An education brand sells a talking teaching companion for children of four to ten through online shops and toy chains, and renegotiates its price every year. Parents want something friendlier than a bare tablet: a screen-faced home companion robot that stands on a desk, turns its face to the child, nods, talks and listens. It is a middle-priced product, and 30,000 are needed a year.

It lives in dry, dusty rooms at 5 to 35 °C. Children will grab its face, lift the robot by it and poke fingers into gaps. The head must not sag when power is off. It charges from a 5 V adapter with a 5.5 × 2.1 mm plug, and takes micro USB and microSD. Parents may change the battery, but only with a tool.

The maker is a consumer-goods firm with moulding, presswork, machining, finishing and assembly, and the usual suppliers of electronics, castings, springs, rubber and standard parts.

| Need | Target or limit |
|---|---|
| Screen | 7 inch, touch |
| Screen centre above table | at least 250 mm |
| Height | at most 430 mm |
| Circle swept on the desk | at most 300 mm |
| Mass | at most 2.0 kg |
| Face turns | at least 70° each way, 50°/s |
| Face nods | at least 15° in all, 20°/s |
| Supply and average load | 5 V, 5 W |
| Running time on battery | 3 h |
| Stands on a slope | 10°, any pose |
| Force on a trapped finger | at most 50 N |
| Hand force at screen height, body held | 50 N, no damage |
| Fall from a low seat | 500 mm, no loose glass |
| Life | 300,000 turns of the face |

## Design

**What has to move**

The screen fixes the scale. A 7-inch panel has an active area of 154 × 86 mm and an outline of 165 × 100 mm. With a rim and a rounded shell round it, the head comes to 238 mm wide. I set the screen's centre 288 mm above the table and lean it back 10° towards a seated child.

Turning the face could mean turning the whole robot on its foot. That drags the charging lead round and moves 1.7 kg instead of a head of about 0.7 kg. I turn only the head, on a vertical axis through the body, and leave battery, speakers and ports still.

The nod axis lies 24 mm ahead of the pan axis and 236 mm up, inside the head. The bowed head's centre of mass is then only about 25 mm ahead of it, so the weight asks for 0.7 × 9.81 × 0.025 = 0.17 N m.

**Pan: leads through the middle, motor beside**

Power, USB, sound and card lines must reach the head. A motor on the axis would block them, and a slip ring adds cost for a head that turns only 80° each way. I make the spindle hollow, with a 13 mm bore that passes the small plugs. The harness is tied at 52 mm and again at 266 mm, so the twist spreads over some 200 mm.

The motor therefore stands aside and drives through gears. Starting the head to 60°/s in 0.1 s takes about 0.05 N m, and a 10° slope adds as much. A small 5 V gear motor gives 0.05 N m at 40 rpm, which is too little directly. Through 17 and 68 teeth of module 0.8, at 90 % efficiency, it gives 0.18 N m and 60°/s.

A child will hold the head while it turns. The wheel is therefore free on its hub, and a wave washer clamps it with 35 N. At a friction of 0.2, on mean radii of 20 and 16 mm, it slips at 35 × 0.2 × 0.036 = 0.25 N m. A magnet and Hall switch find home again afterwards. Stops lie at 84°.

The spindle runs in two 6805 ball bearings. A plain bush would be cheaper, but its clearance would show as a wobble at the screen. There is room for only 10 mm between the bearings' centres. A 50 N push at the screen, 112 mm above them, puts about 560 N on each. The bearings can take that, as a 6805 has a static rating of over 2 kN; their seats in the ABS deck are the doubt. Both seats and spindle grip by moulded crush ribs, which saves machining.

**Nod: hold without power, yield to a hand**

The pan motor used here would give 0.18 N m against 0.17 needed, and the head could drive it back when switched off. A worm gear motor of 0.12 N m and 16 rpm gives 0.43 N m and 24°/s through the same tooth numbers, and it holds still.

A worm also refuses a child's hand, so this axis needs a clutch too. A flat friction clutch would leave the head at a wrong angle. I use four ramps held together by a 40 N spring. The motor lifts the head through their 35° flanks, which start to slip at 0.38 N m, and bows it through the 19° flanks, which yield at 0.21 to 0.23 N m as the spring closes. The motor's range is 10° each way and the stops stand at 12.5°, so the clutch never slips more than 22.5°. With their tips trimmed, the steep flanks still overlap over 24°, so the ramps stay engaged. After a push downwards they must lift the head again. At a friction of 0.2 the spring gives 40 × 0.009 × tan(35° − 11°) = 0.16 N m for that, less than the 0.17 N m of a fully bowed head, which would therefore not quite return. The spring must become stronger before release, with the slip torques and the force on a finger worked out again; the return must then be tested.

The cam is acetal and the toothed sector PA6. The shaft is 10 mm free-cutting steel in two 688 bearings. Its flattened ends lie in forks on the head's carrier.

**The face as a stack**

A display glued behind its glass would hang 125 g on the tape. Instead the rim has a ledge: foam tape holds only the toughened glass, and the bare display is pressed on the ledge from behind by a foam frame. The price is 2 mm of air between glass and display, so touches look slightly offset from the side. The rim stands 0.6 mm proud of the glass and meets a flat floor first.

Six screws clamp rim, front shell and carrier together. The carrier is PC-ABS, because it bears the head beside a warm processor. That processor is a bought card in a socket, which keeps fast memory tracks off our board.

**Body, skins and tools**

An ABS tower carries loads from the shoulder deck to the base, and the white shells only close round it. At 30,000 a year injection moulding suits all the shells and chassis pieces, mostly with 2.4 mm walls. A split into left and right would put a seam down the chest. I split front from rear: dark flank inserts cover most of that seam and leave under 50 mm bare above the foot on each side. They also seat the fixed arms and hold two 40 mm speakers in closed boxes behind slots.

The neck is PA6-GF30, for stiffness at the spindle. The pan wheel is PBT-GF30, which takes up little moisture, so the mesh stays free.

One 18650 cell would last little more than half the time needed. Two hold 5.2 Ah × 3.7 V = 19.2 Wh; at 85 % conversion and 5 W that is 3.3 h. They lie low in the base behind a screwed door.

**Assembly and service**

The neck's spindle goes down through the deck's bearings, and the pan clutch is screwed on beneath. Tower, drive board and base follow from below. The leads drop plug first down the spindle. Tilt drive and cover go in from above, then the face is pushed on the shaft and plugged in. The head's back and the body shells close last. Thread-forming screws come in two diameters, 57 in all. Four screws open the head, and two free the battery.

**Check against the brief**

- Screen: met, 7 inch with touch. Its centre is 279 mm up at full bow: met.
- Height: met, about 385 mm at most.
- Swept circle: met, about 266 mm with the head forced to its forward stop.
- Mass: met by estimate, 1.7 kg.
- Turn: met, 80° each way at 60°/s. Nod: met, 20° in all at 24°/s.
- Supply: planned for charging from 5 V, but open until the jack is in the model. Running time: to be tested, with the 5 W average. A new pack gives 3.3 h by calculation, a thin margin; one that has lost a fifth of its capacity gives 2.6 h, a miss if the 3 h are meant for a worn pack too. The buyer has yet to say; if so, the average load must fall to 4.3 W or the pack must grow.
- Head held without power: met by the worm, through a clutch that holds 0.38 N m against the head's 0.17.
- Slope: met by estimate. With the head bowed I estimate the centre of mass 180 mm up and 21 mm ahead. Four pads under the base screws alone would reach 58 mm, so it would tip near atan(37/180) = 11.6°. That is a thin margin. Four more pads therefore sit midway between them and as far from the centre: the reach is about 73 mm at the least, and it tips near atan(52/180) = 16°. The price is a flatter base plate, since eight pads rock more easily than four.
- Trapped finger: to be tested. A finger fits from about 20 mm ahead of the axis: (0.23 + 0.17)/0.020 = 20 N. Friction in the ramps can shift this.
- 50 N at screen height: to be tested. The spindle sees about 7 MPa and the nod stops' arms about 17 MPa; bearing seats, carrier posts and pan stop need proof. The same push on the crown would nearly double the bearings' load.
- Lifted by the face: to be tested. The body's 0.9 kg, about 9 N, then hangs on the three screws under the spindle, and a jerk adds to that.
- Fall and 300,000 turns: to be tested, the latter mainly for the twisting leads and the pan motor's brushes. At 80° a turn these run 300,000 × 80/60 s = 111 h, and the supplier must state their life.
- Ports: the back has openings for all three, but the jack, USB socket and card slot behind them aren't in the model yet. They must be placed on the power board; then the fit of plugs and card is to be tested. Battery by tool only: met.
- Dust: foam tape shields the screen, a ring the neck's bearings and a plug the ports, but the vents in the head stay open; to be tested, as is the temperature range. Nothing seals against water.
- Price: not costed. The processor card and the screw count are where I would look first.

One more weakness stays. Slightly thinned teeth and extra centre distance leave the pan gears 0.25 mm of backlash, or 0.5° at the head.

design.py (build123d, millimetres) builds the pieces and their assembly, and ends with product, the parts list, where each made piece names the folder of its shop programs. Its other words: bodies: what moves as one, the first standing still; joins: how the copies of a body hold; joints: a tree, each at 0 in the pose drawn; flexible: thin and springy; stops: copies that meet at the end of a range; couples: gears, screws, belts and cables; springs: their two ends; cables: drawn only; order: each copy with the way it comes from, and how far; show: about six seconds of the product at work; yearly: how many are made in a year; spec: the ratings, loads, sizes and flows of such a product; drives: what moves each axis. Part 1 of 3:

FILE: design.py
"""Host A8 companion robot: a 7-inch tablet in a head that pans and tilts on an egg-shaped body."""

import functools
from math import acos, atan2, cos, degrees, hypot, pi, radians, sin, tan

from build123d import *


# ---------------------------------------------------------------- mouldings and screws
WALL, INNER_WALL, RIB, DRAFT, ROOT = 2.4, 2.0, 1.4, 1.0, 0.6  # ROOT: radius at the foot of ribs and bosses
GAP = 0.2  # between mouldings that show
BIG, BIG_PILOT, BIG_HOLE, BIG_BOSS = 2.9, 2.3, 3.2, 5.8  # thread-forming screw 2.9
SMALL, SMALL_PILOT, SMALL_HOLE, SMALL_BOSS = 2.2, 1.7, 2.5, 4.4  # thread-forming screw 2.2
WELL, WELL_DRAFT = 6.4, 0.6  # bore at the floor of a screw well
LIP, LIP_HEIGHT = 1.1, 2.5
PCB = 1.6

# ---------------------------------------------------------------- axes
PAN, PAN_RANGE, TILT_RANGE = 4, 80, 10
PAN_STOP, TILT_STOP = 84, 12.5  # where a hand that forces the head meets the stops
TILT_Y, TILT_Z = -24, 236
FACE_Y, FACE_Z, LEAN = -70, 288, 10  # centre of the screen
FLANK_X, FLANK_Z, FLANK_LEAN = 84, 133, 21  # centre of an arm's foot

# ---------------------------------------------------------------- head: x across, y up the face, z out of the glass
# An oval is (half width, top, bottom, fullness above, fullness below).
PANEL = (100.5, 70, -67, 3.1, 3.2)
RIM_OVAL = (108, 79, -74, 2.75, 2.85)
RIM_ROWS = [(-2.6, RIM_OVAL), (-0.9, (106, 76.5, -72, 2.85, 2.95)), (0.2, (103.8, 73.8, -70, 2.95, 3.05)), (0.6, (101.6, 71.2, -68, 3.1, 3.2))]
RIM_BACK, SEAM, SEAM_GAP = -3.6, -48, 0.3
HEAD_OVAL = (119, 105, -88, 2.65, 2.85)
HEAD_ROWS = [(RIM_BACK, RIM_OVAL), (-18, (114, 93.5, -82, 2.7, 2.85)), (-33, (117.5, 102, -86.5, 2.65, 2.85)), (SEAM + SEAM_GAP, HEAD_OVAL)]
HEAD_BACK, BACK_RISE = -130, 12
GLASS, TAPE, PANEL_PLAY, GLASS_PLAY = 1.1, 0.5, 0.25, 0.6
SCREEN = (154.21, 85.92)  # active area of a 7-inch 1024 x 600 module
DISPLAY, DISPLAY_Y = (164.9, 100, 3.5), -1  # that module's outline
TAPE_WINDOW = (SCREEN[0] + 0.6, SCREEN[1] + 0.6)
LEDGE, LEDGE_WINDOW = 1.5, (SCREEN[0] + 2, SCREEN[1] + 2)  # the rim's ledge in front of the display's border
TAIL_AT, TAIL_SLOT = (-24, -62), (20, 3)  # the way of the touch glass's ribbon, behind its black border
TAPE_MIC = 3  # the smallest punch of a steel-rule die
TAPE_SEAT = -GLASS - TAPE
DISPLAY_FRONT = TAPE_SEAT - LEDGE
CAMERA_AT, CAMERA_WINDOW = (0, 53.5), 6
MIC_AT, MIC_HOLE = (-15, CAMERA_AT[1]), 2
CAMERA_BODY, MIC_D, MIC_H, BOOT_D = 8, 4, 3, 6.5
CAMERA_NOTCH, CAMERA_GATE, MIC_SLOT = 14, 6.5, 2  # for the camera's ribbon, 11.5 wide and 6 at its root, and the microphone's lead
CARRIER_FRONT, CARRIER_BACK, CUP_FLOOR = -8, -10, -11
CUSHION = (164, 99, 3, 2)  # outside, width of its frame, thickness
BOOT_H = RIM_BACK - CARRIER_FRONT + 0.7  # the rim squeezes it by 14 %
FACE_SCREWS = [(-50, 60), (50, 60), (-50, -59), (50, -59), (-92, 0), (92, 0)]
HEAD_SCREWS, HEAD_JOINT = [(x, y) for x in (-93, 93) for y in (-34, 38)], -29
NOTCH_BACK = -111  # back edge of the opening under the head
VENTS = [(x, y) for x in (-22, 22) for y in range(24, 60, 6)]
REAR_MIC = (0, BACK_RISE)
MAIN_BOARD, MAIN_Y, MAIN_SEAT = (140, 66), 19, -17.5  # the sockets' pins clear the carrier's ribs
MAIN_HOLES = [(x, y) for x in (-65, 65) for y in (-29, 29)]
PROCESSOR, PROCESSOR_AT, PROCESSOR_SOCKET = (67.6, 31, 1), (9, -11), (72, 6, 5.2)  # a 200-pin SODIMM card and its socket's bar
SHIELD, SHIELD_AT, SHIELD_SHEET = (19, 36, 4.5), (58, 0), 0.3
SHIELD_NOTCH, SHIELD_VENT, SHIELD_VENTS = 1.5, 2.5, [(x, y) for x in (-4, 4) for y in (-10, 10)]
POST_X, POST_BAR, FORK = 43, 16, 11.2  # the carrier's posts on the tilt shaft, the height of their stop bars, and their forked ends

# ---------------------------------------------------------------- neck
FRONT_ARC, BACK_ARC = (40, -36, -3), (57, 33, 78)  # the barrel about the tilt axis: radius, and degrees from straight down
NECK_HALF, NECK_ENDS, NECK_DEPTH = 28, (-49, 32.2), 50
COVER_TOP = 252  # inside
COVER_SCREWS = [(x, y) for x in (-32, 32) for y in (-39, 20)]
STOP_Y, STOP_BEAMS = -46.6, {1: 27, -1: 18}  # the tilt stops: how far they reach above and below the axis
HARNESS_AT, CABLE_BORE = (10, 0), 13
PAN_BEARING, TILT_BEARING = (25, 37, 7), (8, 16, 5)  # 6805 and 688
SHOULDER_X, SHAFT_D, SHAFT_FLAT, SHAFT_END = 27, 10, 4.1, 49
TONGUE, TONGUE_WIDTH, TONGUE_X, RUN_OUT = 5, 6, 37, 5  # the shaft's ends, flatted on four sides, and the radius that the cutter leaves
MODULE, WHEEL_TEETH, PINION_TEETH, SECTOR_TEETH, BACKLASH = 0.8, 68, 17, 7, 0.14
GEAR_FACE, PINION_FACE, WHEEL_RIM = 6, 8, 48
PAN_PINION, TILT_PINION, KEEPER = 4.5, 3, 0.6  # each pinion above its motor, and its play under a keeper
CENTRES, RATIO = MODULE * (WHEEL_TEETH + PINION_TEETH) / 2, WHEEL_TEETH / PINION_TEETH
PAN_CENTRES = CENTRES + 0.15  # room for the float of deck, hub, wheel and motor, 0.3 in all
PINION_GRIP, PINION_WEB = 0.04, 3.5  # its interference on the motor's shaft, and its solid length
MOTOR_SHAFT, MOTOR_FLAT, MOTOR_OUT, MOTOR_HOLES = 3, 1, 10, [(-4.5, 0), (4.5, 0)]  # N20 gear motor
WORM_BOX, WORM_DROP, WORM_FACE = (16, 24, 12), 8, -13.3  # N20 worm gearbox; its shaft above its foot; x of its face
WORM_HOLES, WORM_THREAD = [(-4.5, -4.5), (4.5, -4.5)], 4.5  # M2 in its back, and their depth
SECTOR_X = -9.8
MAGNET, HALL, PAN_HOME, TILT_HOME = (4, 2), (4, 3, 1.5), 20.5, 22
TILT_MAGNET = (TILT_HOME * cos(radians(TILT_RANGE)), -TILT_HOME * sin(radians(TILT_RANGE)))  # it meets its switch when the head is bowed
WHEEL_SCREWS = [(9.2 * cos(radians(a)), 9.2 * sin(radians(a))) for a in (30, 150, 270)]
SPINDLE, SPINDLE_TIP, SPINDLE_FLAT, COLLAR = 24.8, 24.35, 11.4, 28.4
PAN_SEAT, END_FLOAT = 37.3, 0.15  # the mouth of a bearing's seat; the play along each axis
CRUSH_RIBS, RIB_TAPER, SEAT_CRUSH, SPINDLE_CRUSH = 6, 0.06, 0.2, 0.12  # the pan bearings sit on moulded ribs, with this mean interference
# Pan clutch: a wave washer presses the wheel on the hub's flange with 35 N, so it slips at PAN_SLIP, when the motor draws 0.35 A.
PAN_SLIP = 0.25
HUB_R, LUG_HALF, LUG_TOP = 25, 36, 11.5  # the flange, and its stop lug in degrees and mm
WAVE, PLATE_R = (29, 34, 0.35, 1.5), 23.5  # washer: bore, outside, strip, fitted height
PLATE_TOP = -WALL - WAVE[3]
TILT_SLIP = 0.38
RAMPS, RAMP_STEPS, RAMP_RING, RAMP_TOP, RAMP_RISE, CAM_BACK = 4, (0, 1, 0.5), (7.5, 10.5), -0.5, 3.3, -13  # RAMP_STEPS: shares of the rise along one ramp
SPRING_WIRE, SPRING_D, SPRING_COILS, SPRING_FREE, SPRING_FITTED = 1.5, 15, 6, 34.5, 23
THRUST = (10.5, 20, 2)  # ISO 7089 washer; a fork bears on its rim while the clip goes in
CAM_FLOOR, FLAT_END = RAMP_TOP - RAMP_RISE - 0.4, SECTOR_X - 3
GLASS_FILLED = 0.2  # more in the pilot holes of the neck
CLIP = (8, 16, 1)  # DIN 6799: groove, outside, thickness
CLIPS = (CAM_BACK - CLIP[2], GEAR_FACE + SPRING_FITTED + THRUST[2])  # along the shaft from the sector
CLIP_GROOVES = [(SECTOR_X + z - 0.05, SECTOR_X + z + CLIP[2] + 0.05) for z in CLIPS]
JOURNAL, SHAFT_LEAD = TILT_BEARING[0] + 0.009, 7.8  # m5 for the bearings; the ends pass through them freely
SHAFT_STEPS = [(SHAFT_END, SHAFT_LEAD - 1), (SHAFT_END - 0.5, SHAFT_LEAD), (33.5, SHAFT_LEAD), (32.5, JOURNAL), (SHOULDER_X, JOURNAL), (SHOULDER_X, SHAFT_D)]

# ---------------------------------------------------------------- body
EGG = [(84, 5), (93, 19), (99, 44), (102, 82), (98, 120), (87, 150), (70.5, 175), (50.8, 191)]  # radius, height
EGG_FOOT, EGG_TOP = EGG[0][1], EGG[-1][1]
FOOT_BORE, DECK_R, DECK_LEDGE, TOP_BORE, SEAT_DRAFT = 79, 49, 188.8, 45.4, 3
BODY_SCREWS = [((x, 30), -20) for x in (-84, 84)] + [((x, 166), -25) for x in (-57, 57)]  # (x, z), y of the joint
BUTTON_Z, RING_D, RING_SUNK, CAP_D, BUTTON_TRAVEL = 121.5, 32, 0.5, 22, 0.8
BUTTON_SEAT, BUTTON_SCREW_X, BUTTON_BOARD, CAP_FLANGE, SWITCH_H = 82, 22, (52, 34), 6.5, 3.9  # the cap holds the switch 0.4 into its stroke of 1.2
CAP_BACK = CAP_FLANGE - 1.2
BUTTON_HOLES = [(-BUTTON_SCREW_X, 0), (BUTTON_SCREW_X, 0)]
PORT_BAY, PORT_Z, PORT_FLOOR, TETHER_AT, TETHER = (48, 18), 29, 88.5, (17, 4.5), 2.4
# x, height over the board, width, height: they pass the grips of a DC plug 5.5 x 2.1 and a micro USB plug, and a nail on a microSD card
PORTS = [(-15, 6.5, 12, 12), (-1, 1.3, 11.2, 8.6), (13.5, 1.0, 14, 5)]

# ---------------------------------------------------------------- flanks: x along the body, y up, z outward
INSERT, INSERT_Y = (45, 72, -71, 2.35, 1.95), -13
ARM, ARM_FOOT, ARM_TOP, ARM_DRIFT = (38, 52.5, -52.5, 2.2, 2.0), -2.5, 22.5, (3, -8)
SLOTS = [(-57 - 4 * k, length) for k, length in enumerate((42, 40, 36, 32, 26, 18))]
ARM_SCREWS, ARM_FLOOR = [(0, -22), (0, 24)], ARM_FOOT - 2.2
LUG_X, LUG_Z, LUG_SCREWS = 35, -12, (-22, 18)
SPEAKER_D, SPEAKER_RIM, SPEAKER_Y, SPEAKER_SEAT, BOX_DEPTH, BOX_EAR = 40, 2.5, -56, -17, 23, 26
GASKET, GASKET_GAP, GASKET_BORE = 1.5, 1, 33.6
BOX_SCREWS, LEAD_NOTCH = [(-BOX_EAR, SPEAKER_Y), (BOX_EAR, SPEAKER_Y)], (2.2, 5.7)

# ---------------------------------------------------------------- chassis
BASE_R, FOOT_D, FOOT_H, FOOT_PLUG, BASE_SEAT = 82, 18, 2, 2, 9
FEET = [(x, y) for x in (-49.5, 49.5) for y in (-49.5, 49.5)]
SIDE_FEET = [(-70, 0), (70, 0), (0, -70), (0, 70)]  # pads without a screw, midway between the others and as far out
FRAME_HALF, FRAME_CORNER, FRAME_DRAFT, FRAME_TOP = 42, 12, 3, 153.4
DECK_SCREWS, DECK_JOINT = [(-24, -27), (24, -27), (-27, 27), (27, 27)], 175  # the deck fits one way
DECK_COLLAR, COLLAR_SIZES = 1.5, (BIG_BOSS + 0.26, 10.2)  # two collars centre its posts beside the pinion: height; bore and outside
DISH_R, DISH_FLOOR, SPINDLE_TOP, HUB_TOP, WHEEL_TOP = 35, 186, 184, 167, 162
NECK_RING, NECK_RING_BORE = (40.4, 1.5), 27.6
BATTERY, BATTERY_Y, PAD = (38, 68, 19), -17, 2  # two 18650 cells side by side
BATTERY_PAD = (14, 60)
DOOR, DOOR_Y, DOOR_SINK = (60, 95), -6.5, 1.2
DOOR_SCREWS = [(x, DOOR_Y) for x in (-25.5, 25.5)]
BASE_FLOOR = FOOT_H + WALL
BAY_ROOF = BASE_FLOOR + BATTERY[2] + 0.7 * PAD
POWER_BOARD, POWER_Y, POWER_Z = (58, 66), 53, 22
POWER_HOLES = [(x, y) for x in (-25, 25) for y in (-29, 15)]
DRIVE_BOARD, DRIVE_Y, DRIVE_Z = (66, 30), -22, 138
DRIVE_HOLES = [(-29.5, 6), (29.5, 6)]

# ---------------------------------------------------------------- where the frames lie
WORLD, NECK = Location(), Rot(0, 0, PAN)
FACE = NECK * Pos(0, FACE_Y, FACE_Z) * Rot(90 - LEAN, 0, 0)
FLANKS = {side: Plane((side * FLANK_X, 0, FLANK_Z), (0, side, 0), (side * cos(radians(FLANK_LEAN)), 0, sin(radians(FLANK_LEAN)))).location for side in (1, -1)}
BUTTON = Pos(0, -BUTTON_SEAT, BUTTON_Z) * Rot(90, 0, 0)
ALONG_X = Plane.YZ.location
FLIP = Rot(180, 0, 0)
MAIN = FACE * Pos(0, MAIN_Y, MAIN_SEAT) * Rot(0, 180, 0)
POWER = Pos(0, POWER_Y, POWER_Z)
DRIVE = Pos(0, DRIVE_Y, DRIVE_Z) * Rot(0, 180, 0)
PAN_MOTOR = Pos(0, PAN_CENTRES, FRAME_TOP - WALL)
TILT_MOTOR = NECK * Pos(WORM_FACE, TILT_Y + CENTRES, TILT_Z) * ALONG_X
SECTOR = NECK * Pos(SECTOR_X, TILT_Y, TILT_Z) * ALONG_X
TILT_HALL = Pos(SECTOR_X - 2.5, TILT_Y + TILT_HOME, TILT_Z) * ALONG_X
PAN_HALL = Pos(0, -PAN_HOME, FRAME_TOP - 0.6)
_, SHAFT_Y, SHAFT_Z = (FACE.inverse() * NECK * Pos(0, TILT_Y, TILT_Z)).position
SHAFT = FACE * Pos(0, SHAFT_Y, SHAFT_Z)
POST_TIP, POST_STEP = SHAFT_Z + TONGUE / 2, SHAFT_Z + 12
BUTTON_REAR = BUTTON * Pos(0, 0, -PCB) * Rot(0, 180, 0)
POWER_REAR = POWER * Rot(0, 180, 0)
WHEEL = NECK * Pos(0, 0, WHEEL_TOP)
PORT = Pos(0, PORT_FLOOR, PORT_Z) * Rot(90, 0, 0)

# The harness is tied to a post on the base, on the neck and in the head: the tie's middle on the post, with the harness along its x
HARNESS_D, TIE = 4.5, (2.5, 1)
BASE_TIE, NECK_TIE, HEAD_TIE = Pos(0, 16.5, 52) * Rot(0, 0, 90), Pos(20.5, 0, 266) * Rot(0, 0, 180), Pos(74, 26, -48) * Rot(0, 180, 0)

# JST sockets, each with its keyed plug; no plug that passes the spindle is over 12 across its corners
# A series: pitch, what socket and plug are longer than their row of pins, the socket's two sides, its height and the plug's
SERIES, PLUG_CAVITY = {"PH": (2, 3.9, 3.6, (-2.8, 1.7), 6, 8), "GH": (1.25, 4.5, 2.5, (-1.75, 2.5), 4.1, 7.3)}, 0.5
POWER_TOP, DRIVE_TOP, MAIN_TOP = (frame * Pos(0, 0, PCB) for frame in (POWER, DRIVE, MAIN))
SOCKETS = {  # board face, x, y, turn, series and ways
    "supply foot": (POWER_TOP, -4, -28.5, 0, ("PH", 4)), "signal foot": (POWER_TOP, 12, 8.3, 180, ("GH", 8)), "card foot": (POWER_TOP, 24.5, 24, -90, ("GH", 5)),
    "battery": (POWER_REAR, 2, -21, 0, ("PH", 5)), "link foot": (POWER_TOP, 15, -21, 0, ("PH", 10)),
    "right speaker": (POWER_TOP, 24.5, 1, 90, ("PH", 2)), "left speaker": (POWER_TOP, 24.5, -10, 90, ("PH", 2)),
    "link": (DRIVE_TOP, -15, 11, 0, ("PH", 10)), "pan motor": (DRIVE_TOP, 4.5, 11, 0, ("PH", 6)), "tilt motor": (DRIVE_TOP, 18.5, 11, 0, ("GH", 6)),
    "button": (DRIVE_TOP, 0, -10.5, 0, ("PH", 4)), "pan home": (DRIVE_TOP, -16, -10.5, 0, ("PH", 3)), "tilt home": (DRIVE_TOP, 16, -10.5, 0, ("PH", 3)),
    "supply": (MAIN_TOP, -65, -8, 90, ("PH", 4)), "signal": (MAIN_TOP, -65, 6, -90, ("GH", 8)), "card": (MAIN_TOP, -65, 19.5, -90, ("GH", 5)),
    "front microphone": (MAIN_TOP, -15, 28.5, 0, ("PH", 2)), "rear microphone": (MAIN_TOP, -23, 28.5, 0, ("PH", 2)), "touch foil": (MAIN_TOP, 46, 28.5, 0, ("PH", 2)),
    "chest": (BUTTON_REAR, 0, -12, 0, ("PH", 4)),
}
RIBBONS = {"display": (0, -28), "touch": (-TAIL_AT[0], -28), "camera": (0, 28)}  # sockets of the main board
RADIO_AT, ANTENNA_SOCKET, ANTENNA_Y, RIBBON_SLOT = (-44.5, -9), (6, 6, 2.5), 71, -54  # the socket lies on the radio module
LOW = (Align.CENTER, Align.CENTER, Align.MIN)
HIGH = (Align.CENTER, Align.CENTER, Align.MAX)


# ================================================================ forms that many pieces use
def oval_points(oval, inset=0, count=40):
    """Points round an oval, from its bottom."""
    half, top, bottom, above, below = oval
    points = []
    for k in range(count):
        x, y = sin(2 * pi * k / count), -cos(2 * pi * k / count)
        n, high = (above, top) if y > 0 else (below, -bottom)
        r = (abs(x) ** n + abs(y) ** n) ** (-1 / n)
        points.append(((half - inset) * r * x, (high - inset) * r * y))
    return points


def oval_wire(oval, z, inset=0, at=(0, 0), size=1):
    points = [(at[0] + size * x, at[1] + size * y, z) for x, y in oval_points(oval, inset)]
    return Wire([Edge.make_spline(points, periodic=True, parameters=list(range(len(points) + 1)))])


def oval_prism(oval, z0, z1, inset=0, at=(0, 0)):
    return Solid.extrude(Face(oval_wire(oval, z0, inset, at)), (0, 0, z1 - z0))


def dome(oval, z0, z1, fullness, start, drift, inset=0):
    """A dome on an oval: the arc of a full ellipse from the angle start to a small flat, which lies aside by drift."""
    arc = []
    for k in range(12):
        a = radians(start + (86 - start) * k / 11)
        r = (cos(a) ** fullness + sin(a) ** fullness) ** (-1 / fullness)
        arc.append((r * cos(a), r * sin(a)))
    rows = [(r / arc[0][0], (h - arc[0][1]) / (arc[-1][1] - arc[0][1])) for r, h in arc]
    end = z1 - inset if z1 > z0 else z1 + inset
    return Solid.make_loft([oval_wire(oval, z0 + (end - z0) * h, inset, (drift[0] * (1 - r), drift[1] * (1 - r)), r) for r, h in rows])


def turned(profile, at=(0, 0)):
    """A profile of (radius, z), turned about an upright axis."""
    return Solid.revolve(Face(Wire.make_polygon([(r, 0, z) for r, z in profile])), 360, Axis.Z).moved(Pos(*at))


def bosses(places, d, tip, root, draft=DRAFT):
    """Drafted studs, d across at the tip."""
    return [turned([(0, tip), (d / 2, tip), (d / 2 + abs(root - tip) * tan(radians(draft)), root), (0, root)], at) for at in places]


def bores(places, d, z0, z1):
    return bosses(places, d, z0, z1, 0)


def pilots(places, d, mouth, floor):
    """Drafted pilot holes for thread-forming screws, with a lead-in."""
    way, end = (1 if floor > mouth else -1), d / 2 - abs(floor - mouth) * tan(radians(0.6))
    return [turned([(0, mouth), (d / 2 + 0.3, mouth), (d / 2, mouth + 0.4 * way), (end, floor), (0, floor)], at) for at in places]


def block(x, y, tip, root, draft=DRAFT):
    """A drafted rib or lug that spans x and y at its tip."""
    grow = abs(root - tip) * tan(radians(draft))
    (x0, x1), (y0, y1) = sorted(x), sorted(y)
    ends = [Wire.make_polygon([(x0 - g, y0 - g, z), (x1 + g, y0 - g, z), (x1 + g, y1 + g, z), (x0 - g, y1 + g, z)]) for g, z in ((0, tip), (grow, root))]
    return Solid.make_loft(ends, ruled=True)


def crush_ribs(crest, side, mouth, floor):
    """Round ribs along a bearing's seat, each with a lead-in; they stand outside (1) or inside (-1) the mean diameter of their crests."""
    lead_in = mouth + (1.2 if floor > mouth else -1.2)
    rib = turned([(0, mouth), (0.5, mouth), (1 - RIB_TAPER / 2, lead_in), (1 + RIB_TAPER / 2, floor), (0, floor)], (crest / 2 + side, 0))
    return [rib.rotate(Axis.Z, 360 * (k + 0.25) / CRUSH_RIBS) for k in range(CRUSH_RIBS)]


def tie_post(tie, root):
    """The post under a cable tie, from the height of its root."""
    x, y, z = tie.position
    return bosses([(x, y)], HARNESS_D - 0.1, z + (4 if z > root else -4), root, 0.6)


def radial(r, z, angle):
    """A rectangle that spans r and z in a plane through the axis."""
    return Wire.make_polygon([(r[0], 0, z[0]), (r[1], 0, z[0]), (r[1], 0, z[1]), (r[0], 0, z[1])]).rotate(Axis.Z, angle)


def brick(x, y, z):
    (x0, x1), (y0, y1), (z0, z1) = sorted(x), sorted(y), sorted(z)
    return Solid.make_box(x1 - x0, y1 - y0, z1 - z0, Plane((x0, y0, z0)))


def about(middle, width):
    return middle - width / 2, middle + width / 2


def within(skin, solids):
    """The solids, trimmed to a skin."""
    return [piece for solid in solids for piece in (solid & skin).solids()]


def edges_at(part, z):
    """The edges that lie level at that height."""
    return part.edges().filter_by(lambda edge: all(abs((edge @ t).Z - z) < 1e-4 for t in (0, 0.5, 1)))


def placed(location, solids):
    return [solid.moved(location) for solid in solids]


def gear_edges(teeth, count):
    """The outline of count involute teeth of 20 degrees, centred on +x, from root to root."""
    pitch = MODULE * teeth / 2
    base, tip, root = pitch * cos(radians(20)), pitch + MODULE, pitch - 1.25 * MODULE
    involute = lambda r: tan(acos(min(base / r, 1))) - acos(min(base / r, 1))
    half = lambda r: (pi * MODULE - BACKLASH) / (4 * pitch) + involute(pitch) - involute(r)
    polar = lambda r, a: (r * cos(a), r * sin(a))
    edges, step = [], 2 * pi / teeth
    for k in range(count):
        a = (k - (count - 1) / 2) * step
        for side in (-1, 1):
            flank = [polar(r, a + side * half(r)) for r in (max(base, root), pitch, tip)]
            edges.append(Edge.make_three_point_arc(*flank))
            if root < base:
                edges.append(Edge.make_line(polar(root, a + side * half(root)), flank[0]))
            edges.append(Edge.make_line(polar(root, a + side * half(root)), polar(root, a + side * step / 2)))
        edges.append(Edge.make_line(polar(tip, a - half(tip)), polar(tip, a + half(tip))))
    return edges


def flatted(d, flat):
    """A round with a flat on its +x side."""
    with BuildSketch() as section:
        Circle(d / 2)
        split(bisect_by=Plane.YZ.offset(flat), keep=Keep.BOTTOM)
    return section.sketch


# ================================================================ skins
@functools.cache
def head_front(inset=0):
    """The head from the rim to the seam, or the room so far inside it."""
    wires = []
    for k, (z, oval) in enumerate(HEAD_ROWS):
        (za, a), (zb, b) = HEAD_ROWS[max(k - 1, 0)], HEAD_ROWS[min(k + 1, len(HEAD_ROWS) - 1)]
        less = [inset * (hypot(1, (b[i] - a[i]) / (zb - za)) if oval != HEAD_OVAL else 1) for i in range(3)]
        wires.append(oval_wire((oval[0] - less[0], oval[1] - less[1], oval[2] + less[2], *oval[3:]), z))
    skin = Solid.make_loft(wires)
    return skin.split(Plane.XY.offset(RIM_BACK - inset), Keep.BOTTOM) if inset else skin


@functools.cache
def head_rear(inset=0):
    return dome(HEAD_OVAL, SEAM, HEAD_BACK, 2.4, 5, (0, BACK_RISE), inset)


def neck_notch():
    return block(about(0, 2 * NECK_HALF + 1.4), (-140, -45), NOTCH_BACK, SEAM + SEAM_GAP, 0.6)


def head_wells(inset=0):
    """The rear shell's screw wells: their outside, or so far inside it."""
    return bosses(HEAD_SCREWS, WELL + 2 * (INNER_WALL - inset), HEAD_JOINT - inset * WALL / INNER_WALL, HEAD_BACK, WELL_DRAFT)


def egg_line(inset=0, start=0, end=1):
    """The body's profile, or the line so far inside it."""
    line = Edge.make_spline([(r, 0, z) for r, z in EGG])
    if not inset:
        return line
    spots = [start + (end - start) * k / 16 for k in range(17)]
    return Edge.make_spline([line @ t + Vector(-(line % t).Z, 0, (line % t).X) * inset for t in spots])


@functools.cache
def egg(inset=0, facing=-90):
    """The half of the solid body that faces that way in plan."""
    line = egg_line(inset)
    low, high = line @ 0, line @ 1
    outline = Wire([line, *Wire.make_polygon([high, (0, 0, high.Z), (0, 0, low.Z), low], close=False).edges()])
    return Solid.revolve(Face(outline), 180, Axis.Z).rotate(Axis.Z, facing - 90)


def foot_seat(r):
    """The slightly conical face by which the shells stand on the base."""
    return r, EGG_FOOT - (EGG[0][0] - r) * tan(radians(SEAT_DRAFT))


def deck_seat(r, play=0):
    """The slightly conical underside of the deck's rim, or the shells' ledge, with play below it."""
    return r, DECK_LEDGE - play - (DECK_R - r) * tan(radians(SEAT_DRAFT))


def flank_window(side):
    """What the shells lose for a flank insert."""
    return (oval_prism(INSERT, -24, 80, at=(0, INSERT_Y)).moved(FLANKS[side]) - egg(WALL + 1, 90 - 90 * side)).solid()


def body_wells(inset=0):
    """The rear shell's screw wells: their outside, or so far inside it."""
    return [well.moved(Plane.XZ.location) for at, y in BODY_SCREWS for well in bosses([at], WELL + 2 * (INNER_WALL - inset), -y - inset * WALL / INNER_WALL, -70, WELL_DRAFT)]


def port_bay(grow=0):
    """The recess for the ports, low on the back."""
    with BuildPart() as bay:
        with BuildSketch(Plane.XZ.offset(grow - PORT_FLOOR)), Locations((0, PORT_Z)):
            RectangleRounded(PORT_BAY[0] + 2 * grow, PORT_BAY[1] + 2 * grow, 3 + grow)
        extrude(amount=-16, taper=-DRAFT)
    return bay.part.solid()


@functools.cache
def arm_dome(inset=0):
    return dome(ARM, ARM_FOOT, ARM_TOP, 2, 22, ARM_DRIFT, inset)


def neck_skin(inset=0):
    """The neck housing's barrel, or the room so far inside it."""
    front, back = ([(TILT_Y + (r - inset) * sin(radians(a)), TILT_Z - (r - inset) * cos(radians(a))) for a in (a0, (a0 + a1) / 2, a1)] for r, a0, a1 in (FRONT_ARC, BACK_ARC))
    front[0], back[0] = (front[0][0] + 0.4 * inset, front[0][1] - 0.25 * inset), (back[0][0] + 0.35 * inset, back[0][1] + 0.2 * inset)
    with BuildPart() as barrel:
        with BuildSketch(Plane.YZ):
            with BuildLine():
                ThreePointArc(*front)
                Line(front[-1], back[0])
                ThreePointArc(*back)
                Polyline(back[-1], (NECK_ENDS[1] - inset, TILT_Z), (NECK_ENDS[0] + inset, TILT_Z), front[0])
            make_face()
        extrude(amount=NECK_HALF + 1, both=True)
        add(block(about(0, 2 * (NECK_HALF - inset)), (-70, 50), TILT_Z, TILT_Z - NECK_DEPTH, -DRAFT), mode=Mode.INTERSECT)
    return barrel.part.solid()


def frame_skin(inset=0):
    """The body frame's tapered tower, or the room so far inside it."""
    with BuildPart() as tower:
        with BuildSketch(Plane.XY.offset(FRAME_TOP - inset)):
            RectangleRounded(2 * (FRAME_HALF - inset), 2 * (FRAME_HALF - inset), FRAME_CORNER - inset)
        extrude(amount=BASE_SEAT + inset - FRAME_TOP, taper=-FRAME_DRAFT)
        fillet(edges_at(tower, FRAME_TOP - inset), WALL + ROOT - inset)
    return tower.part.solid()


# ================================================================ head
def make_face_rim():
    with BuildPart() as rim:
        add(Solid.make_loft([oval_wire(oval, z) for z, oval in RIM_ROWS]))
        add(oval_prism(RIM_OVAL, RIM_BACK, RIM_ROWS[0][0]))
        add(oval_prism(PANEL, TAPE_SEAT, 2), mode=Mode.SUBTRACT)
        with BuildSketch(Plane.XY.offset(TAPE_SEAT)):
            RectangleRounded(*LEDGE_WINDOW, 1)
            with Locations(CAMERA_AT):
                Circle(CAMERA_WINDOW / 2)
            with Locations(MIC_AT):
                Circle(MIC_HOLE / 2)
            with Locations(TAIL_AT):
                SlotOverall(*TAIL_SLOT)
        extrude(amount=-3, mode=Mode.SUBTRACT)
        with BuildSketch(Plane.XY.offset(DISPLAY_FRONT)), Locations((0, DISPLAY_Y)):  # the display's seat, with a fence round each end
            RectangleRounded(DISPLAY[0] + 3.7, DISPLAY[1] + 3.7, 2.6)
            Rectangle(DISPLAY[0] - 20, 2 * DISPLAY[1], mode=Mode.SUBTRACT)
        extrude(amount=-2)
        with BuildSketch(Plane.XY.offset(DISPLAY_FRONT)), Locations((0, DISPLAY_Y)):
            RectangleRounded(DISPLAY[0] + 0.5, DISPLAY[1] + 0.5, 1)
        extrude(amount=-2, mode=Mode.SUBTRACT)
        add(bosses(FACE_SCREWS, BIG_BOSS, CUP_FLOOR + GAP, RIM_BACK))  # short of the cups, whose rims clamp the shell
        add(pilots(FACE_SCREWS, BIG_PILOT, CUP_FLOOR + GAP, RIM_BACK + 0.7), mode=Mode.SUBTRACT)
    return rim.part


def make_cover_glass():
    """The touch sensor lies on its back, so no air parts it from the finger."""
    with BuildPart() as glass:
        add(oval_prism(PANEL, -GLASS, 0, GLASS_PLAY))
        with Locations(MIC_AT):
            Hole(MIC_HOLE / 2)
    return glass.part


def make_face_tape():
    """Black foam tape that bonds the glass to the rim; it bears nothing but the glass."""
    with BuildPart() as tape:
        add(oval_prism(PANEL, 0, TAPE, PANEL_PLAY))
        with BuildSketch():
            RectangleRounded(*TAPE_WINDOW, 0.5)
            with Locations(CAMERA_AT):
                Circle(CAMERA_WINDOW / 2)
            with Locations(MIC_AT):
                Circle(TAPE_MIC / 2)
            with Locations(TAIL_AT):
                SlotOverall(*TAIL_SLOT)
        extrude(amount=TAPE, mode=Mode.SUBTRACT)
    return tape.part


def make_display():
    with BuildPart() as display:
        with BuildSketch():
            RectangleRounded(*DISPLAY[:2], 1)
        extrude(amount=-DISPLAY[2])
    return display.part


def make_display_cushion():
    """Soft foam that presses the display's border on the rim's ledge, outside the active area"""
    length, height, width, thickness = CUSHION
    with BuildPart() as cushion:
        with BuildSketch():
            RectangleRounded(length, height, 2)
            RectangleRounded(length - 2 * width, height - 2 * width, 2, mode=Mode.SUBTRACT)
        extrude(amount=thickness)
    return cushion.part


def make_head_front_shell():
    seam, floor = HEAD_ROWS[-1][0], RIM_BACK - WALL
    with BuildPart() as shell:
        add(head_front())
        add(oval_prism(HEAD_OVAL, SEAM - LIP_HEIGHT, seam, WALL - LIP))
        add(head_front(WALL), mode=Mode.SUBTRACT)
        add(oval_prism(HEAD_OVAL, SEAM - 2 * LIP_HEIGHT, seam, WALL), mode=Mode.SUBTRACT)
        add(neck_notch(), mode=Mode.SUBTRACT)
        with BuildSketch(Plane.XY.offset(RIM_BACK)):
            with Locations((0, DISPLAY_Y)):
                RectangleRounded(DISPLAY[0] + 4.5, DISPLAY[1] + 4.5, 3)
            with Locations(((CAMERA_AT[0] + MIC_AT[0]) / 2, CAMERA_AT[1])):
                RectangleRounded(30, 14, 2)
            with Locations(TAIL_AT):
                SlotOverall(TAIL_SLOT[0] + 1, TAIL_SLOT[1] + 1)
            with Locations(*FACE_SCREWS):
                Circle(BIG_BOSS / 2 + 0.3)
        extrude(amount=-WALL, mode=Mode.SUBTRACT)
        add(bosses(HEAD_SCREWS, BIG_BOSS, HEAD_JOINT, floor, 0.6))
        gussets = [block((x, x * 1.3), about(y, 1), HEAD_JOINT + 6, floor, 0.6) for x, y in HEAD_SCREWS]
        add(within(head_front(WALL / 2), gussets))
        add(pilots(HEAD_SCREWS, BIG_PILOT, HEAD_JOINT, floor), mode=Mode.SUBTRACT)
    return shell.part


def make_head_rear_shell():
    floor = HEAD_BACK + WALL
    with BuildPart() as shell:
        add(head_rear())
        add(head_rear(WALL), mode=Mode.SUBTRACT)
        add(oval_prism(HEAD_OVAL, SEAM - LIP_HEIGHT - SEAM_GAP, SEAM + 1, WALL - LIP - GAP), mode=Mode.SUBTRACT)
        add(neck_notch(), mode=Mode.SUBTRACT)
        add(within(head_rear(WALL / 2), [well.split(Plane.XY.offset(SEAM - 5), Keep.BOTTOM) for well in head_wells()]))
        add([well.split(Plane.XY.offset(SEAM - 5), Keep.TOP) for well in head_wells()])
        add(head_wells(INNER_WALL), mode=Mode.SUBTRACT)
        add(bores(HEAD_SCREWS, BIG_HOLE, HEAD_JOINT, HEAD_JOINT - WALL), mode=Mode.SUBTRACT)
        add(bosses([REAR_MIC], BOOT_D + 2 * RIB, floor + 3, floor - 1))
        add(bores([REAR_MIC], BOOT_D, floor + 3, floor) + bores([REAR_MIC], MIC_HOLE, floor, HEAD_BACK), mode=Mode.SUBTRACT)
        with BuildSketch(Plane.XY.offset(HEAD_BACK)), Locations(*VENTS):
            SlotOverall(36, 2)
        extrude(amount=20, mode=Mode.SUBTRACT)
    return shell.part


def carrier_posts(inset=0):
    return bosses([(x, SHAFT_Y) for x in (-POST_X, POST_X)], 12 - 2 * inset, POST_STEP + inset, CARRIER_FRONT, 2)


def make_carrier():
    """Backs the display, holds camera, microphone and main board, and carries the head on the tilt shaft"""
    posts = [(x, SHAFT_Y) for x in (-POST_X, POST_X)]
    board = [(x, y + MAIN_Y) for x, y in MAIN_HOLES]
    rib_top, fork_tip, camera_top = CARRIER_BACK - 4.5, POST_TIP - TONGUE - 1, CAMERA_AT[1] + (CAMERA_BODY + GAP) / 2
    with BuildPart() as carrier:
        with BuildSketch(Plane.XY.offset(CARRIER_FRONT)):
            RectangleRounded(172, 106, 6)
            RectangleRounded(114, 132, 7)
            RectangleRounded(198, 16, 7)
            with Locations((-72, 0), (72, 0)):
                RectangleRounded(8, 44, 3, mode=Mode.SUBTRACT)
            with Locations((0, RIBBON_SLOT)):
                SlotOverall(60, 5, mode=Mode.SUBTRACT)  # display and touch ribbons
        extrude(amount=-INNER_WALL)
        add([block((-84, 84), about(y, RIB), rib_top, CARRIER_BACK) for y in (SHAFT_Y, 48)])
        add([block(about(x, RIB), (SHAFT_Y, 48), rib_top, CARRIER_BACK) for x in (-83, -POST_X, POST_X, 83)])
        add(carrier_posts())
        add(bosses(posts, FORK, fork_tip, POST_STEP) + tie_post(HEAD_TIE, CARRIER_BACK))
        for x, y in posts:  # each fork grips a tongue by its sides, behind a lead-in
            add(block(about(x, 2 * FORK), about(y, TONGUE_WIDTH - 0.08), POST_TIP, fork_tip, 0.5), mode=Mode.SUBTRACT)
            add(block(about(x, 2 * FORK), about(y, TONGUE_WIDTH - 0.08), POST_TIP - TONGUE, fork_tip, 35), mode=Mode.SUBTRACT)
        add([block(about(x, 3), about(y, POST_BAR), POST_STEP, CARRIER_BACK) for x, y in posts])  # they meet the neck's stops
        for x, y in posts:  # gussets
            for z, thickness, length in ((CARRIER_BACK, 2.4, 23), (POST_STEP + 16, 1.8, 7.5)):
                with BuildSketch(Plane.XY.offset(z)), Locations((x, y + length / 2)):
                    Rectangle(thickness, length)
            loft()
        add(carrier_posts(INNER_WALL), mode=Mode.SUBTRACT)
        add(pilots(posts, BIG_PILOT, POST_TIP, POST_STEP + INNER_WALL), mode=Mode.SUBTRACT)
        add(bosses(FACE_SCREWS, BIG_BOSS + 4, CUP_FLOOR - INNER_WALL, CARRIER_BACK) + bosses(FACE_SCREWS, BIG_BOSS + 4, RIM_BACK - WALL, CARRIER_FRONT))
        add(bosses(FACE_SCREWS, BIG_BOSS + 0.5, CUP_FLOOR, RIM_BACK) + bores(FACE_SCREWS, BIG_HOLE, CUP_FLOOR, CUP_FLOOR - INNER_WALL), mode=Mode.SUBTRACT)
        add(bosses(board, SMALL_BOSS, MAIN_SEAT, CARRIER_BACK))
        add(pilots(board, SMALL_PILOT, MAIN_SEAT, CARRIER_BACK + 0.5), mode=Mode.SUBTRACT)
        with BuildSketch(Plane.XY.offset(CARRIER_FRONT)):  # pockets of camera and microphone
            with Locations((CAMERA_AT[0], CAMERA_AT[1] + 0.7)):
                Rectangle(CAMERA_BODY + 2.6, CAMERA_BODY + 1.2)
            with Locations(CAMERA_AT):
                Rectangle(CAMERA_BODY + 0.2, CAMERA_BODY + 0.2, mode=Mode.SUBTRACT)
            with Locations(MIC_AT):
                Circle(BOOT_D / 2 + 1)
                Circle(BOOT_D / 2, mode=Mode.SUBTRACT)
        extrude(amount=2.5)
        with BuildSketch(Plane.XY.offset(CARRIER_BACK)):  # open to the edge: ribbon and lead are laid in with their ends on
            with Locations((CAMERA_AT[0], camera_top - 1)):
                Rectangle(CAMERA_GATE, 20, align=(Align.CENTER, Align.MIN))
            with Locations((CAMERA_AT[0], camera_top + 2)):
                RectangleRounded(CAMERA_NOTCH, 20, 2, align=(Align.CENTER, Align.MIN))
            SlotCenterPoint((MIC_AT[0], MIC_AT[1] + 10), MIC_AT, MIC_SLOT)
        extrude(amount=INNER_WALL + 2.5, mode=Mode.SUBTRACT)
    return carrier.part


def make_camera():
    with BuildPart() as camera:
        Box(CAMERA_BODY, CAMERA_BODY, RIM_BACK - CARRIER_FRONT - 2 * GAP, align=LOW)
        Cylinder(CAMERA_WINDOW / 2 - 0.1, TAPE_SEAT - CARRIER_FRONT, align=LOW)
        with Locations((0, 0, TAPE_SEAT - CARRIER_FRONT)):
            Hole(1, 0.4)
    return camera.part


def make_microphone():
    with BuildPart() as capsule:
        Cylinder(MIC_D / 2, MIC_H, align=LOW)
    return capsule.part


def make_microphone_boot():
    with BuildPart() as boot:
        Cylinder(BOOT_D / 2 + 0.15, BOOT_H, align=LOW)
        Cylinder(0.94 * MIC_D / 2, MIC_H, align=LOW, mode=Mode.SUBTRACT)
        Hole(MIC_HOLE / 2)
    return boot.part


def make_foil(length, width):
    """A self-adhesive flexible circuit"""
    with BuildPart() as foil:
        Box(length, width, 0.2, align=HIGH)
    return foil.part


def make_touch_foil():
    """Lies against the inside of the crown"""
    with BuildPart() as foil:
        add(head_front(WALL) & brick((-25, 25), (60, 120), (-42, -22)))
        add(head_front(WALL + 0.3), mode=Mode.SUBTRACT)
    return foil.part


def make_board(size, holes):
    """A bare circuit board"""
    with BuildPart() as board:
        with BuildSketch():
            RectangleRounded(*size, 2)
            with Locations(*holes):
                Circle(SMALL_HOLE / 2, mode=Mode.SUBTRACT)
        extrude(amount=PCB)
    return board.part


def make_main_board():
    return make_board(MAIN_BOARD, MAIN_HOLES)


def make_processor_module():
    """Processor, memory and flash on a card that lies latched in its socket; the two are drawn as one"""
    length, width, thickness = PROCESSOR
    bar, depth, height = PROCESSOR_SOCKET
    with BuildPart() as module:
        Box(bar, depth, height, align=LOW)
        add([brick((side * (length / 2 - 0.5), side * bar / 2), (0, 22), (0, height - 1)) for side in (-1, 1)])
        with Locations((0, width / 2 - 1, height / 2)):
            Box(length, width, thickness, align=LOW)
            with Locations((0, 2, thickness)):
                Box(14, 14, 1.6, align=LOW)
    return module.part


def make_socket(series, ways):
    """A rib of the plug lies in the shroud's slot. The plug, which comes out, is drawn as part of the socket"""
    pitch, socket_ends, plug_ends, (near, far), height, top = SERIES[series]
    length = pitch * (ways - 1)
    with BuildPart() as socket:
        add(brick(about(0, length + socket_ends), (near, far), (0, height)))
        add(brick(about(0, max(length - 1, 1)), (far - 0.4, far), (2, height)), mode=Mode.SUBTRACT)
        add(brick(about(0, length + plug_ends), (near + 0.4, far - 0.4), (height, top)))
        with Locations((0, 0, top)), GridLocations(pitch, 0, ways, 1):
            Box(0.65 * pitch, 1.6, PLUG_CAVITY, align=HIGH, mode=Mode.SUBTRACT)
    return socket.part


def socket_place(name):
    face, x, y, turn, _ = SOCKETS[name]
    return face * Pos(x, y, 0) * Rot(0, 0, turn)


def sockets_of(*kind):
    return [name for name, socket in SOCKETS.items() if socket[-1] == kind]


def sockets_placed(*kind):
    socket = make_socket(*kind)
    return [socket_place(name) * socket for name in sockets_of(*kind)]


def make_shield_can():
    """A lid with four folded sides over the converters"""
    length, width, height = SHIELD
    with BuildPart() as can:
        for plane, across, along in ((Plane.XZ, length, width), (Plane.YZ, width, length)):
            with BuildSketch(plane):
                RectangleRounded(across, 2 * height, 2 * SHIELD_SHEET)
                RectangleRounded(across - 2 * SHIELD_SHEET, 2 * (height - SHIELD_SHEET), SHIELD_SHEET, mode=Mode.SUBTRACT)
                split(bisect_by=Plane.XZ, keep=Keep.BOTTOM)
            extrude(amount=along / 2 - SHIELD_NOTCH, both=True)
        with Locations(*SHIELD_VENTS):
            Hole(SHIELD_VENT / 2)
    return can.part


# ================================================================ neck
def bearing_saddles():
    """Both sides' housings for the tilt bearings, whole, and the room in them."""
    _, outside, width = TILT_BEARING
    inner, outer = NECK_HALF - WALL, SHOULDER_X + width
    axis = Pos(0, TILT_Y, TILT_Z) * ALONG_X
    housings = [turned([(0, s * (inner + 1)), (outside / 2 + WALL, s * (inner + 1)), (outside / 2 + WALL, s * (outer + 1.6)), (0, s * (outer + 1.8))]) for s in (1, -1)]
    rooms = [room for s in (1, -1) for room in bores([(0, 0)], outside - 2, s * (inner - 2), s * (outer + 3)) + bores([(0, 0)], outside, s * (SHOULDER_X - END_FLOAT), s * (outer + END_FLOAT))]
    return placed(axis, housings), placed(axis, rooms)


def cover_ears():
    with BuildSketch(Plane.XY.offset(TILT_Z)) as ears:
        with Locations(*[(x - 1.5 * x / abs(x), y) for x, y in COVER_SCREWS]):
            RectangleRounded(10, 7, 3)
        Rectangle(2 * NECK_HALF - WALL, 100, mode=Mode.SUBTRACT)
    return ears.sketch


def spindle_bore(grow=0):
    r, collar = SPINDLE_TIP / 2 - INNER_WALL + grow, COLLAR / 2 - 2.7 + grow
    floor, step = WHEEL_TOP + WALL - grow, SPINDLE_TOP + WALL - grow
    return turned([(0, floor), (r, floor), (r + 0.3, step), (collar, step), (collar + 0.5, TILT_Z - WORM_DROP), (0, TILT_Z - WORM_DROP)])


def worm_room(behind=0):
    """What housing and cover leave free for the tilt motor's gearbox."""
    return brick((WORM_FACE - WORM_BOX[2] - behind, WORM_FACE + GAP), about(TILT_Y + CENTRES, WORM_BOX[0] + GAP), (TILT_Z - WORM_DROP, COVER_TOP + GAP))


def worm_slots():
    """Open to the housing's rim, for the two screws that draw the gearbox against its side wall."""
    return [block((-NECK_HALF - 1, 1 - NECK_HALF + WALL), about(TILT_Y + CENTRES + y, 2.2), TILT_Z + z - 1.1, TILT_Z) for y, z in WORM_HOLES]


def stop_reliefs(way):
    """The room for the carrier's posts under the upper stop (1) or over the lower one (-1)."""
    angle = radians(LEAN + way * TILT_STOP)
    stop = Plane((0, TILT_Y, TILT_Z), z_dir=(0, way * sin(angle), way * cos(angle))).offset(POST_BAR / 2 + GAP)
    corners = [(NECK_HALF + GAP, 0), (60, 0), (60, 30), (NECK_HALF + 13, 30)]
    room = Solid.extrude(Face(Wire.make_polygon([(x, STOP_Y - 2.5, TILT_Z + way * z) for x, z in corners])), (0, 5, 0)).split(stop, Keep.BOTTOM)
    return [room, room.mirror(Plane.YZ)]


def stop_beam(way):
    return block(about(0, 2 * POST_X + 7), about(STOP_Y, 3), TILT_Z + way * STOP_BEAMS[way], TILT_Z, 0.6) - stop_reliefs(way)


def spindle_flat():
    return brick(about(0, SPINDLE), (SPINDLE_FLAT, SPINDLE), (WHEEL_TOP, HUB_TOP))


def make_neck_housing():
    """The barrel under the head, with the hollow pan spindle, the lower bearing saddles and the tilt motor's cradle."""
    housings, rooms = bearing_saddles()
    tip, motor_y, worm_back = SPINDLE_TIP / 2, TILT_Y + CENTRES, WORM_FACE - WORM_BOX[2]
    with BuildPart() as neck:
        add([neck_skin(), stop_beam(-1)])
        add(bosses([(0, 0)], COLLAR, SPINDLE_TOP, TILT_Z - 38))
        add([housing.split(Plane.XY.offset(TILT_Z), Keep.BOTTOM) for housing in housings])
        extrude(cover_ears(), amount=-WALL)
        add(bosses(COVER_SCREWS, BIG_BOSS, TILT_Z - 10, TILT_Z - WALL))
        add(turned([(0, WHEEL_TOP), (tip - 0.4, WHEEL_TOP), (tip, WHEEL_TOP + 0.6), (SPINDLE / 2, SPINDLE_TOP), (0, SPINDLE_TOP)]))
        add(crush_ribs(PAN_BEARING[0] + SPINDLE_CRUSH, -1, HUB_TOP, SPINDLE_TOP))
        add(spindle_flat(), mode=Mode.SUBTRACT)
        add(neck_skin(WALL), mode=Mode.SUBTRACT)
        cradle = [block(about(WORM_FACE - WORM_BOX[2] / 2, RIB), (motor_y - 11, 40), TILT_Z, TILT_Z - NECK_DEPTH, 0.6)]
        cradle += [block((-NECK_HALF, WORM_FACE + 1.8), about(motor_y + y, RIB), TILT_Z, TILT_Z - NECK_DEPTH, 0.6) for y in (-5.5, 5.5)]
        cradle += [block((-NECK_HALF, worm_back + 0.3), about(motor_y, WORM_BOX[0] - 1), TILT_Z, TILT_Z - NECK_DEPTH, 0.6)]
        add(within(neck_skin(WALL / 2), cradle))
        add([worm_room(), spindle_bore(), *rooms], mode=Mode.SUBTRACT)
        add(worm_slots(), mode=Mode.SUBTRACT)
        add(bosses(WHEEL_SCREWS, SMALL_BOSS, WHEEL_TOP + 10, WHEEL_TOP + 1))
        add(pilots([(0, 0)], CABLE_BORE, WHEEL_TOP + WALL, WHEEL_TOP), mode=Mode.SUBTRACT)
        add(pilots(WHEEL_SCREWS, SMALL_PILOT + GLASS_FILLED, WHEEL_TOP, WHEEL_TOP + 8.4), mode=Mode.SUBTRACT)
        add(pilots(COVER_SCREWS, BIG_PILOT + GLASS_FILLED, TILT_Z, TILT_Z - 8.4), mode=Mode.SUBTRACT)
    return neck.part


def cover_skin(inset=0):
    with BuildPart() as lid:
        add(block(about(0, 2 * (NECK_HALF - inset)), (NECK_ENDS[0] + inset, NECK_ENDS[1] - inset), TILT_Z, COVER_TOP + WALL - inset, -DRAFT))
        fillet(edges_at(lid, COVER_TOP + WALL - inset), WALL + ROOT - inset)
    return lid.part.solid()


def make_neck_cover():
    """Closes the bearing saddles and the tilt drive."""
    housings, rooms = bearing_saddles()
    x, y, _ = TILT_HALL.position
    with BuildPart() as cover:
        add([cover_skin(), stop_beam(1), *tie_post(NECK_TIE, COVER_TOP + WALL)])
        add([housing.split(Plane.XY.offset(TILT_Z), Keep.TOP) for housing in housings])
        extrude(cover_ears(), amount=WALL)
        add([cover_skin(WALL), worm_room(GAP), *rooms], mode=Mode.SUBTRACT)
        add(block((x - 1.8, x + 0.3), about(y, 6), TILT_Z - 3, COVER_TOP))  # carries the home switch
        keeper = WORM_FACE + TILT_PINION + PINION_FACE + KEEPER
        add(block((keeper, keeper + RIB), about(TILT_Y + CENTRES, 5), TILT_Z - 3, COVER_TOP, 0.6))  # keeps the pinion on its shaft
        add(brick((x, x + 2), about(y, 8), (TILT_Z - 3, TILT_Z + 2)), mode=Mode.SUBTRACT)
        with BuildSketch(Plane.XY.offset(COVER_TOP)):
            with Locations((WORM_FACE - WORM_BOX[2] / 2, TILT_Y + CENTRES)):
                Rectangle(10.4, 12.4)
            with Locations(HARNESS_AT):
                Circle(8)
        extrude(amount=WALL, mode=Mode.SUBTRACT)
        add(bores(COVER_SCREWS, BIG_HOLE, TILT_Z, TILT_Z + WALL), mode=Mode.SUBTRACT)
    return cover.part

def make_tilt_shaft():
    r = JOURNAL / 2
    with BuildPart() as shaft:
        with BuildSketch():
            Polygon((0, 0), (SHAFT_END, 0), *[(x, d / 2) for x, d in SHAFT_STEPS], (0, SHAFT_D / 2), align=None)
            mirror(about=Plane.YZ)
        revolve(axis=Axis.X)
        add([brick((s * TONGUE_X, s * SHAFT_END), (-r, r), (t * TONGUE / 2, t * r)) for s in (1, -1) for t in (1, -1)], mode=Mode.SUBTRACT)
        with BuildSketch(), Locations(*[(s * (TONGUE_X + SHAFT_END) / 2, t * (TONGUE_WIDTH / 2 + RUN_OUT)) for s in (1, -1) for t in (1, -1)]):
            SlotCenterToCenter(SHAFT_END - TONGUE_X, 2 * RUN_OUT)
        extrude(amount=r, both=True, mode=Mode.SUBTRACT)
        add(brick((-SHOULDER_X, FLAT_END), about(0, SHAFT_D), (SHAFT_FLAT, SHAFT_D)), mode=Mode.SUBTRACT)
        add(placed(ALONG_X, [turned([(CLIP[0] / 2, a), (SHAFT_D, a), (SHAFT_D, b), (CLIP[0] / 2, b)]) for a, b in CLIP_GROOVES]), mode=Mode.SUBTRACT)
        with Locations((-POST_X, 0), (POST_X, 0)):
            Hole(BIG_HOLE / 2)
    return shaft.part


def make_clip():
    groove, outside, thickness = CLIP
    with BuildPart() as clip:
        Cylinder(outside / 2, thickness, align=LOW)
        Hole(groove / 2)
        add(brick((0, outside), about(0, 7), (0, thickness)), mode=Mode.SUBTRACT)
    return clip.part


def make_thrust_washer():
    bore, outside, thickness = THRUST
    with BuildPart() as washer:
        Cylinder(outside / 2, thickness, align=LOW)
        Hole(bore / 2)
    return washer.part


def ramps():
    """What lies on the sector's side of the clutch's ramps."""
    span, shares = (RAMP_RING[0] - 2, RAMP_RING[1] + 2), RAMP_STEPS * RAMPS
    sections = [radial(span, (RAMP_TOP - RAMP_RISE * share, 1), 360 * k / len(shares)) for k, share in enumerate(shares + shares[:1])]
    return [Solid.make_loft(pair, ruled=True) for pair in zip(sections, sections[1:])]


def crown(tip, root):
    """The drafted ring from which ramps are cut."""
    inside, outside = RAMP_RING
    return turned([(inside + 0.1, tip), (outside - 0.1, tip), (outside, root), (inside, root)])


def make_tilt_sector():
    """Free on the shaft; its ramps drive the cam."""
    teeth = gear_edges(WHEEL_TEETH, SECTOR_TEETH)
    root, spread = MODULE * (WHEEL_TEETH / 2 - 1.25), pi * SECTOR_TEETH / WHEEL_TEETH
    corners = [(root * cos(spread), root * sin(spread)), (0, 7), (0, -7), (root * cos(spread), -root * sin(spread))]
    with BuildPart() as sector:
        add(ramps())
        add(crown(RAMP_TOP - RAMP_RISE + 0.3, 0), mode=Mode.INTERSECT)
        with BuildSketch():
            add(Face(Wire([*teeth, *Wire.make_polygon(corners, close=False).edges()])))
            Circle(SPRING_D / 2)
        extrude(amount=GEAR_FACE)
        with BuildSketch(Plane.XY.offset(GEAR_FACE)):
            Polygon((0, -5), (root - 3, -6), (root - 3, 6), (0, 5), align=None)
            Circle(SPRING_D / 2, mode=Mode.SUBTRACT)
        extrude(amount=3 - GEAR_FACE, mode=Mode.SUBTRACT)
        Cylinder(RAMP_RING[1], WALL, align=LOW)
        add(bores([(0, 0)], SHAFT_D + GAP, 0, GEAR_FACE) + bores([TILT_MAGNET], MAGNET[0] + GAP, 0, MAGNET[1]), mode=Mode.SUBTRACT)
    return sector.part


def make_clutch_cam():
    """Keyed on the shaft's flat, with the mating ramps."""
    with BuildPart() as cam:
        add(crown(RAMP_TOP - 0.3, CAM_FLOOR))
        add(ramps(), mode=Mode.SUBTRACT)
        add(bores([(0, 0)], 2 * RAMP_RING[1], CAM_FLOOR - WALL, CAM_FLOOR) + bosses([(0, 0)], SPRING_D - 0.5, CAM_BACK, CAM_FLOOR - WALL))
        with BuildSketch(Plane.XY.offset(CAM_BACK)):
            add(flatted(SHAFT_D - 0.08, SHAFT_FLAT - 0.04), rotation=180 - LEAN)
        extrude(amount=CAM_FLOOR - CAM_BACK, mode=Mode.SUBTRACT)
        add(bosses([(0, 0)], SHAFT_D, CAM_FLOOR - 0.9, CAM_FLOOR, 25), mode=Mode.SUBTRACT)
    return cam.part


def make_clutch_spring():
    with BuildPart() as spring:
        Cylinder(SPRING_D / 2, SPRING_FITTED, align=LOW)
        Hole(SPRING_D / 2 - SPRING_WIRE)
    return spring.part


def make_pinion():
    with BuildPart() as pinion:
        with BuildSketch():
            add(Face(Wire(gear_edges(PINION_TEETH, PINION_TEETH))))
            add(flatted(MOTOR_SHAFT - PINION_GRIP, MOTOR_FLAT - PINION_GRIP / 2), mode=Mode.SUBTRACT)
        extrude(amount=PINION_FACE)
        add(turned([(3.5, PINION_WEB), (4.3, PINION_WEB), (4.4, PINION_FACE), (3.4, PINION_FACE)]), mode=Mode.SUBTRACT)
        fillet(edges_at(pinion, PINION_WEB), 0.3)
    return pinion.part


def make_pan_wheel():
    """Free on the hub; friction alone drives the neck."""
    with BuildPart() as wheel:
        with BuildSketch():
            add(Face(Wire(gear_edges(WHEEL_TEETH, WHEEL_TEETH))))
            Circle((COLLAR + GAP) / 2, mode=Mode.SUBTRACT)
        extrude(amount=-GEAR_FACE)
        add(bosses([(0, 0)], WHEEL_RIM, -WALL, -GEAR_FACE), mode=Mode.SUBTRACT)
        fillet(edges_at(wheel, -WALL).sort_by(SortBy.RADIUS)[-1], ROOT)
    return wheel.part


def make_pan_hub():
    """Its socket takes the spindle's flat, its sleeve keeps the lower bearing, and its lug meets the deck's stop."""
    sleeve = HUB_TOP - WHEEL_TOP - END_FLOAT
    with BuildPart() as hub:
        add(bores([(0, 0)], COLLAR, PLATE_TOP, sleeve) + bores([(0, 0)], 2 * HUB_R, 0, WALL))
        with BuildSketch():
            add(flatted(SPINDLE_TIP + GAP, SPINDLE_FLAT + GAP / 4), rotation=90)
        extrude(amount=sleeve, mode=Mode.SUBTRACT)
        lug = Face(Wire.make_polygon([(HUB_R - 2.7, 0, WALL), (HUB_R, 0, WALL), (HUB_R - 0.15, 0, LUG_TOP), (HUB_R - 2.55, 0, LUG_TOP)]))
        add(Solid.revolve(lug, 2 * LUG_HALF, Axis.Z).rotate(Axis.Z, -90 - LUG_HALF))
        add(bores(WHEEL_SCREWS, SMALL_HOLE, 0, PLATE_TOP) + bores([(0, 0)], CABLE_BORE, 0, PLATE_TOP), mode=Mode.SUBTRACT)
    return hub.part


def make_wave_washer():
    """Its crests are drawn 0.3 into the wheel that they press."""
    bore, outside, strip, height = WAVE
    lifts = [(height + 0.3 - strip) * (1 + cos(radians(30 * k))) / 2 for k in range(37)]
    sections = [radial((bore / 2, outside / 2), (lift, lift + strip), 10 * k) for k, lift in enumerate(lifts)]
    with BuildPart() as washer:
        add([Solid.make_loft(sections[k:k + 19]) for k in (0, 18)])
    return washer.part


def make_clutch_plate():
    """Screwed on the hub, it loads the wave washer and carries the home magnet."""
    magnet = [(0, -PAN_HOME)]
    with BuildPart() as plate:
        add(bores([(0, 0)], 2 * PLATE_R, -INNER_WALL, 0) + bosses(magnet, MAGNET[0] + 1.8, 1, 0))
        add(bores(magnet, MAGNET[0] + GAP, -INNER_WALL, MAGNET[1] - INNER_WALL) + bores(WHEEL_SCREWS, SMALL_HOLE, -INNER_WALL, 0), mode=Mode.SUBTRACT)
        add(pilots([(0, 0)], CABLE_BORE, -INNER_WALL, 0), mode=Mode.SUBTRACT)
    return plate.part


def make_pan_motor():
    """N20 gear motor with its encoder; the face is at z = 0."""
    with BuildPart() as motor:
        Box(12, 10, 9, align=HIGH)
        with BuildSketch(Plane.XY.offset(-9)):
            Circle(6)
            Rectangle(12, 10, mode=Mode.INTERSECT)
        extrude(amount=-15)
        add(brick((-6, 6), (-5, 5), (-25.2, -24)))
        add(bores([(0, 0)], 9, -25.2, -29) + bores([(0, 0)], 4, 0, 0.7))
        add(bores([(0, 0)], MOTOR_SHAFT + 0.06, -6, 1) + bores(MOTOR_HOLES, 1.6, 0, -2.6), mode=Mode.SUBTRACT)
    return motor.part
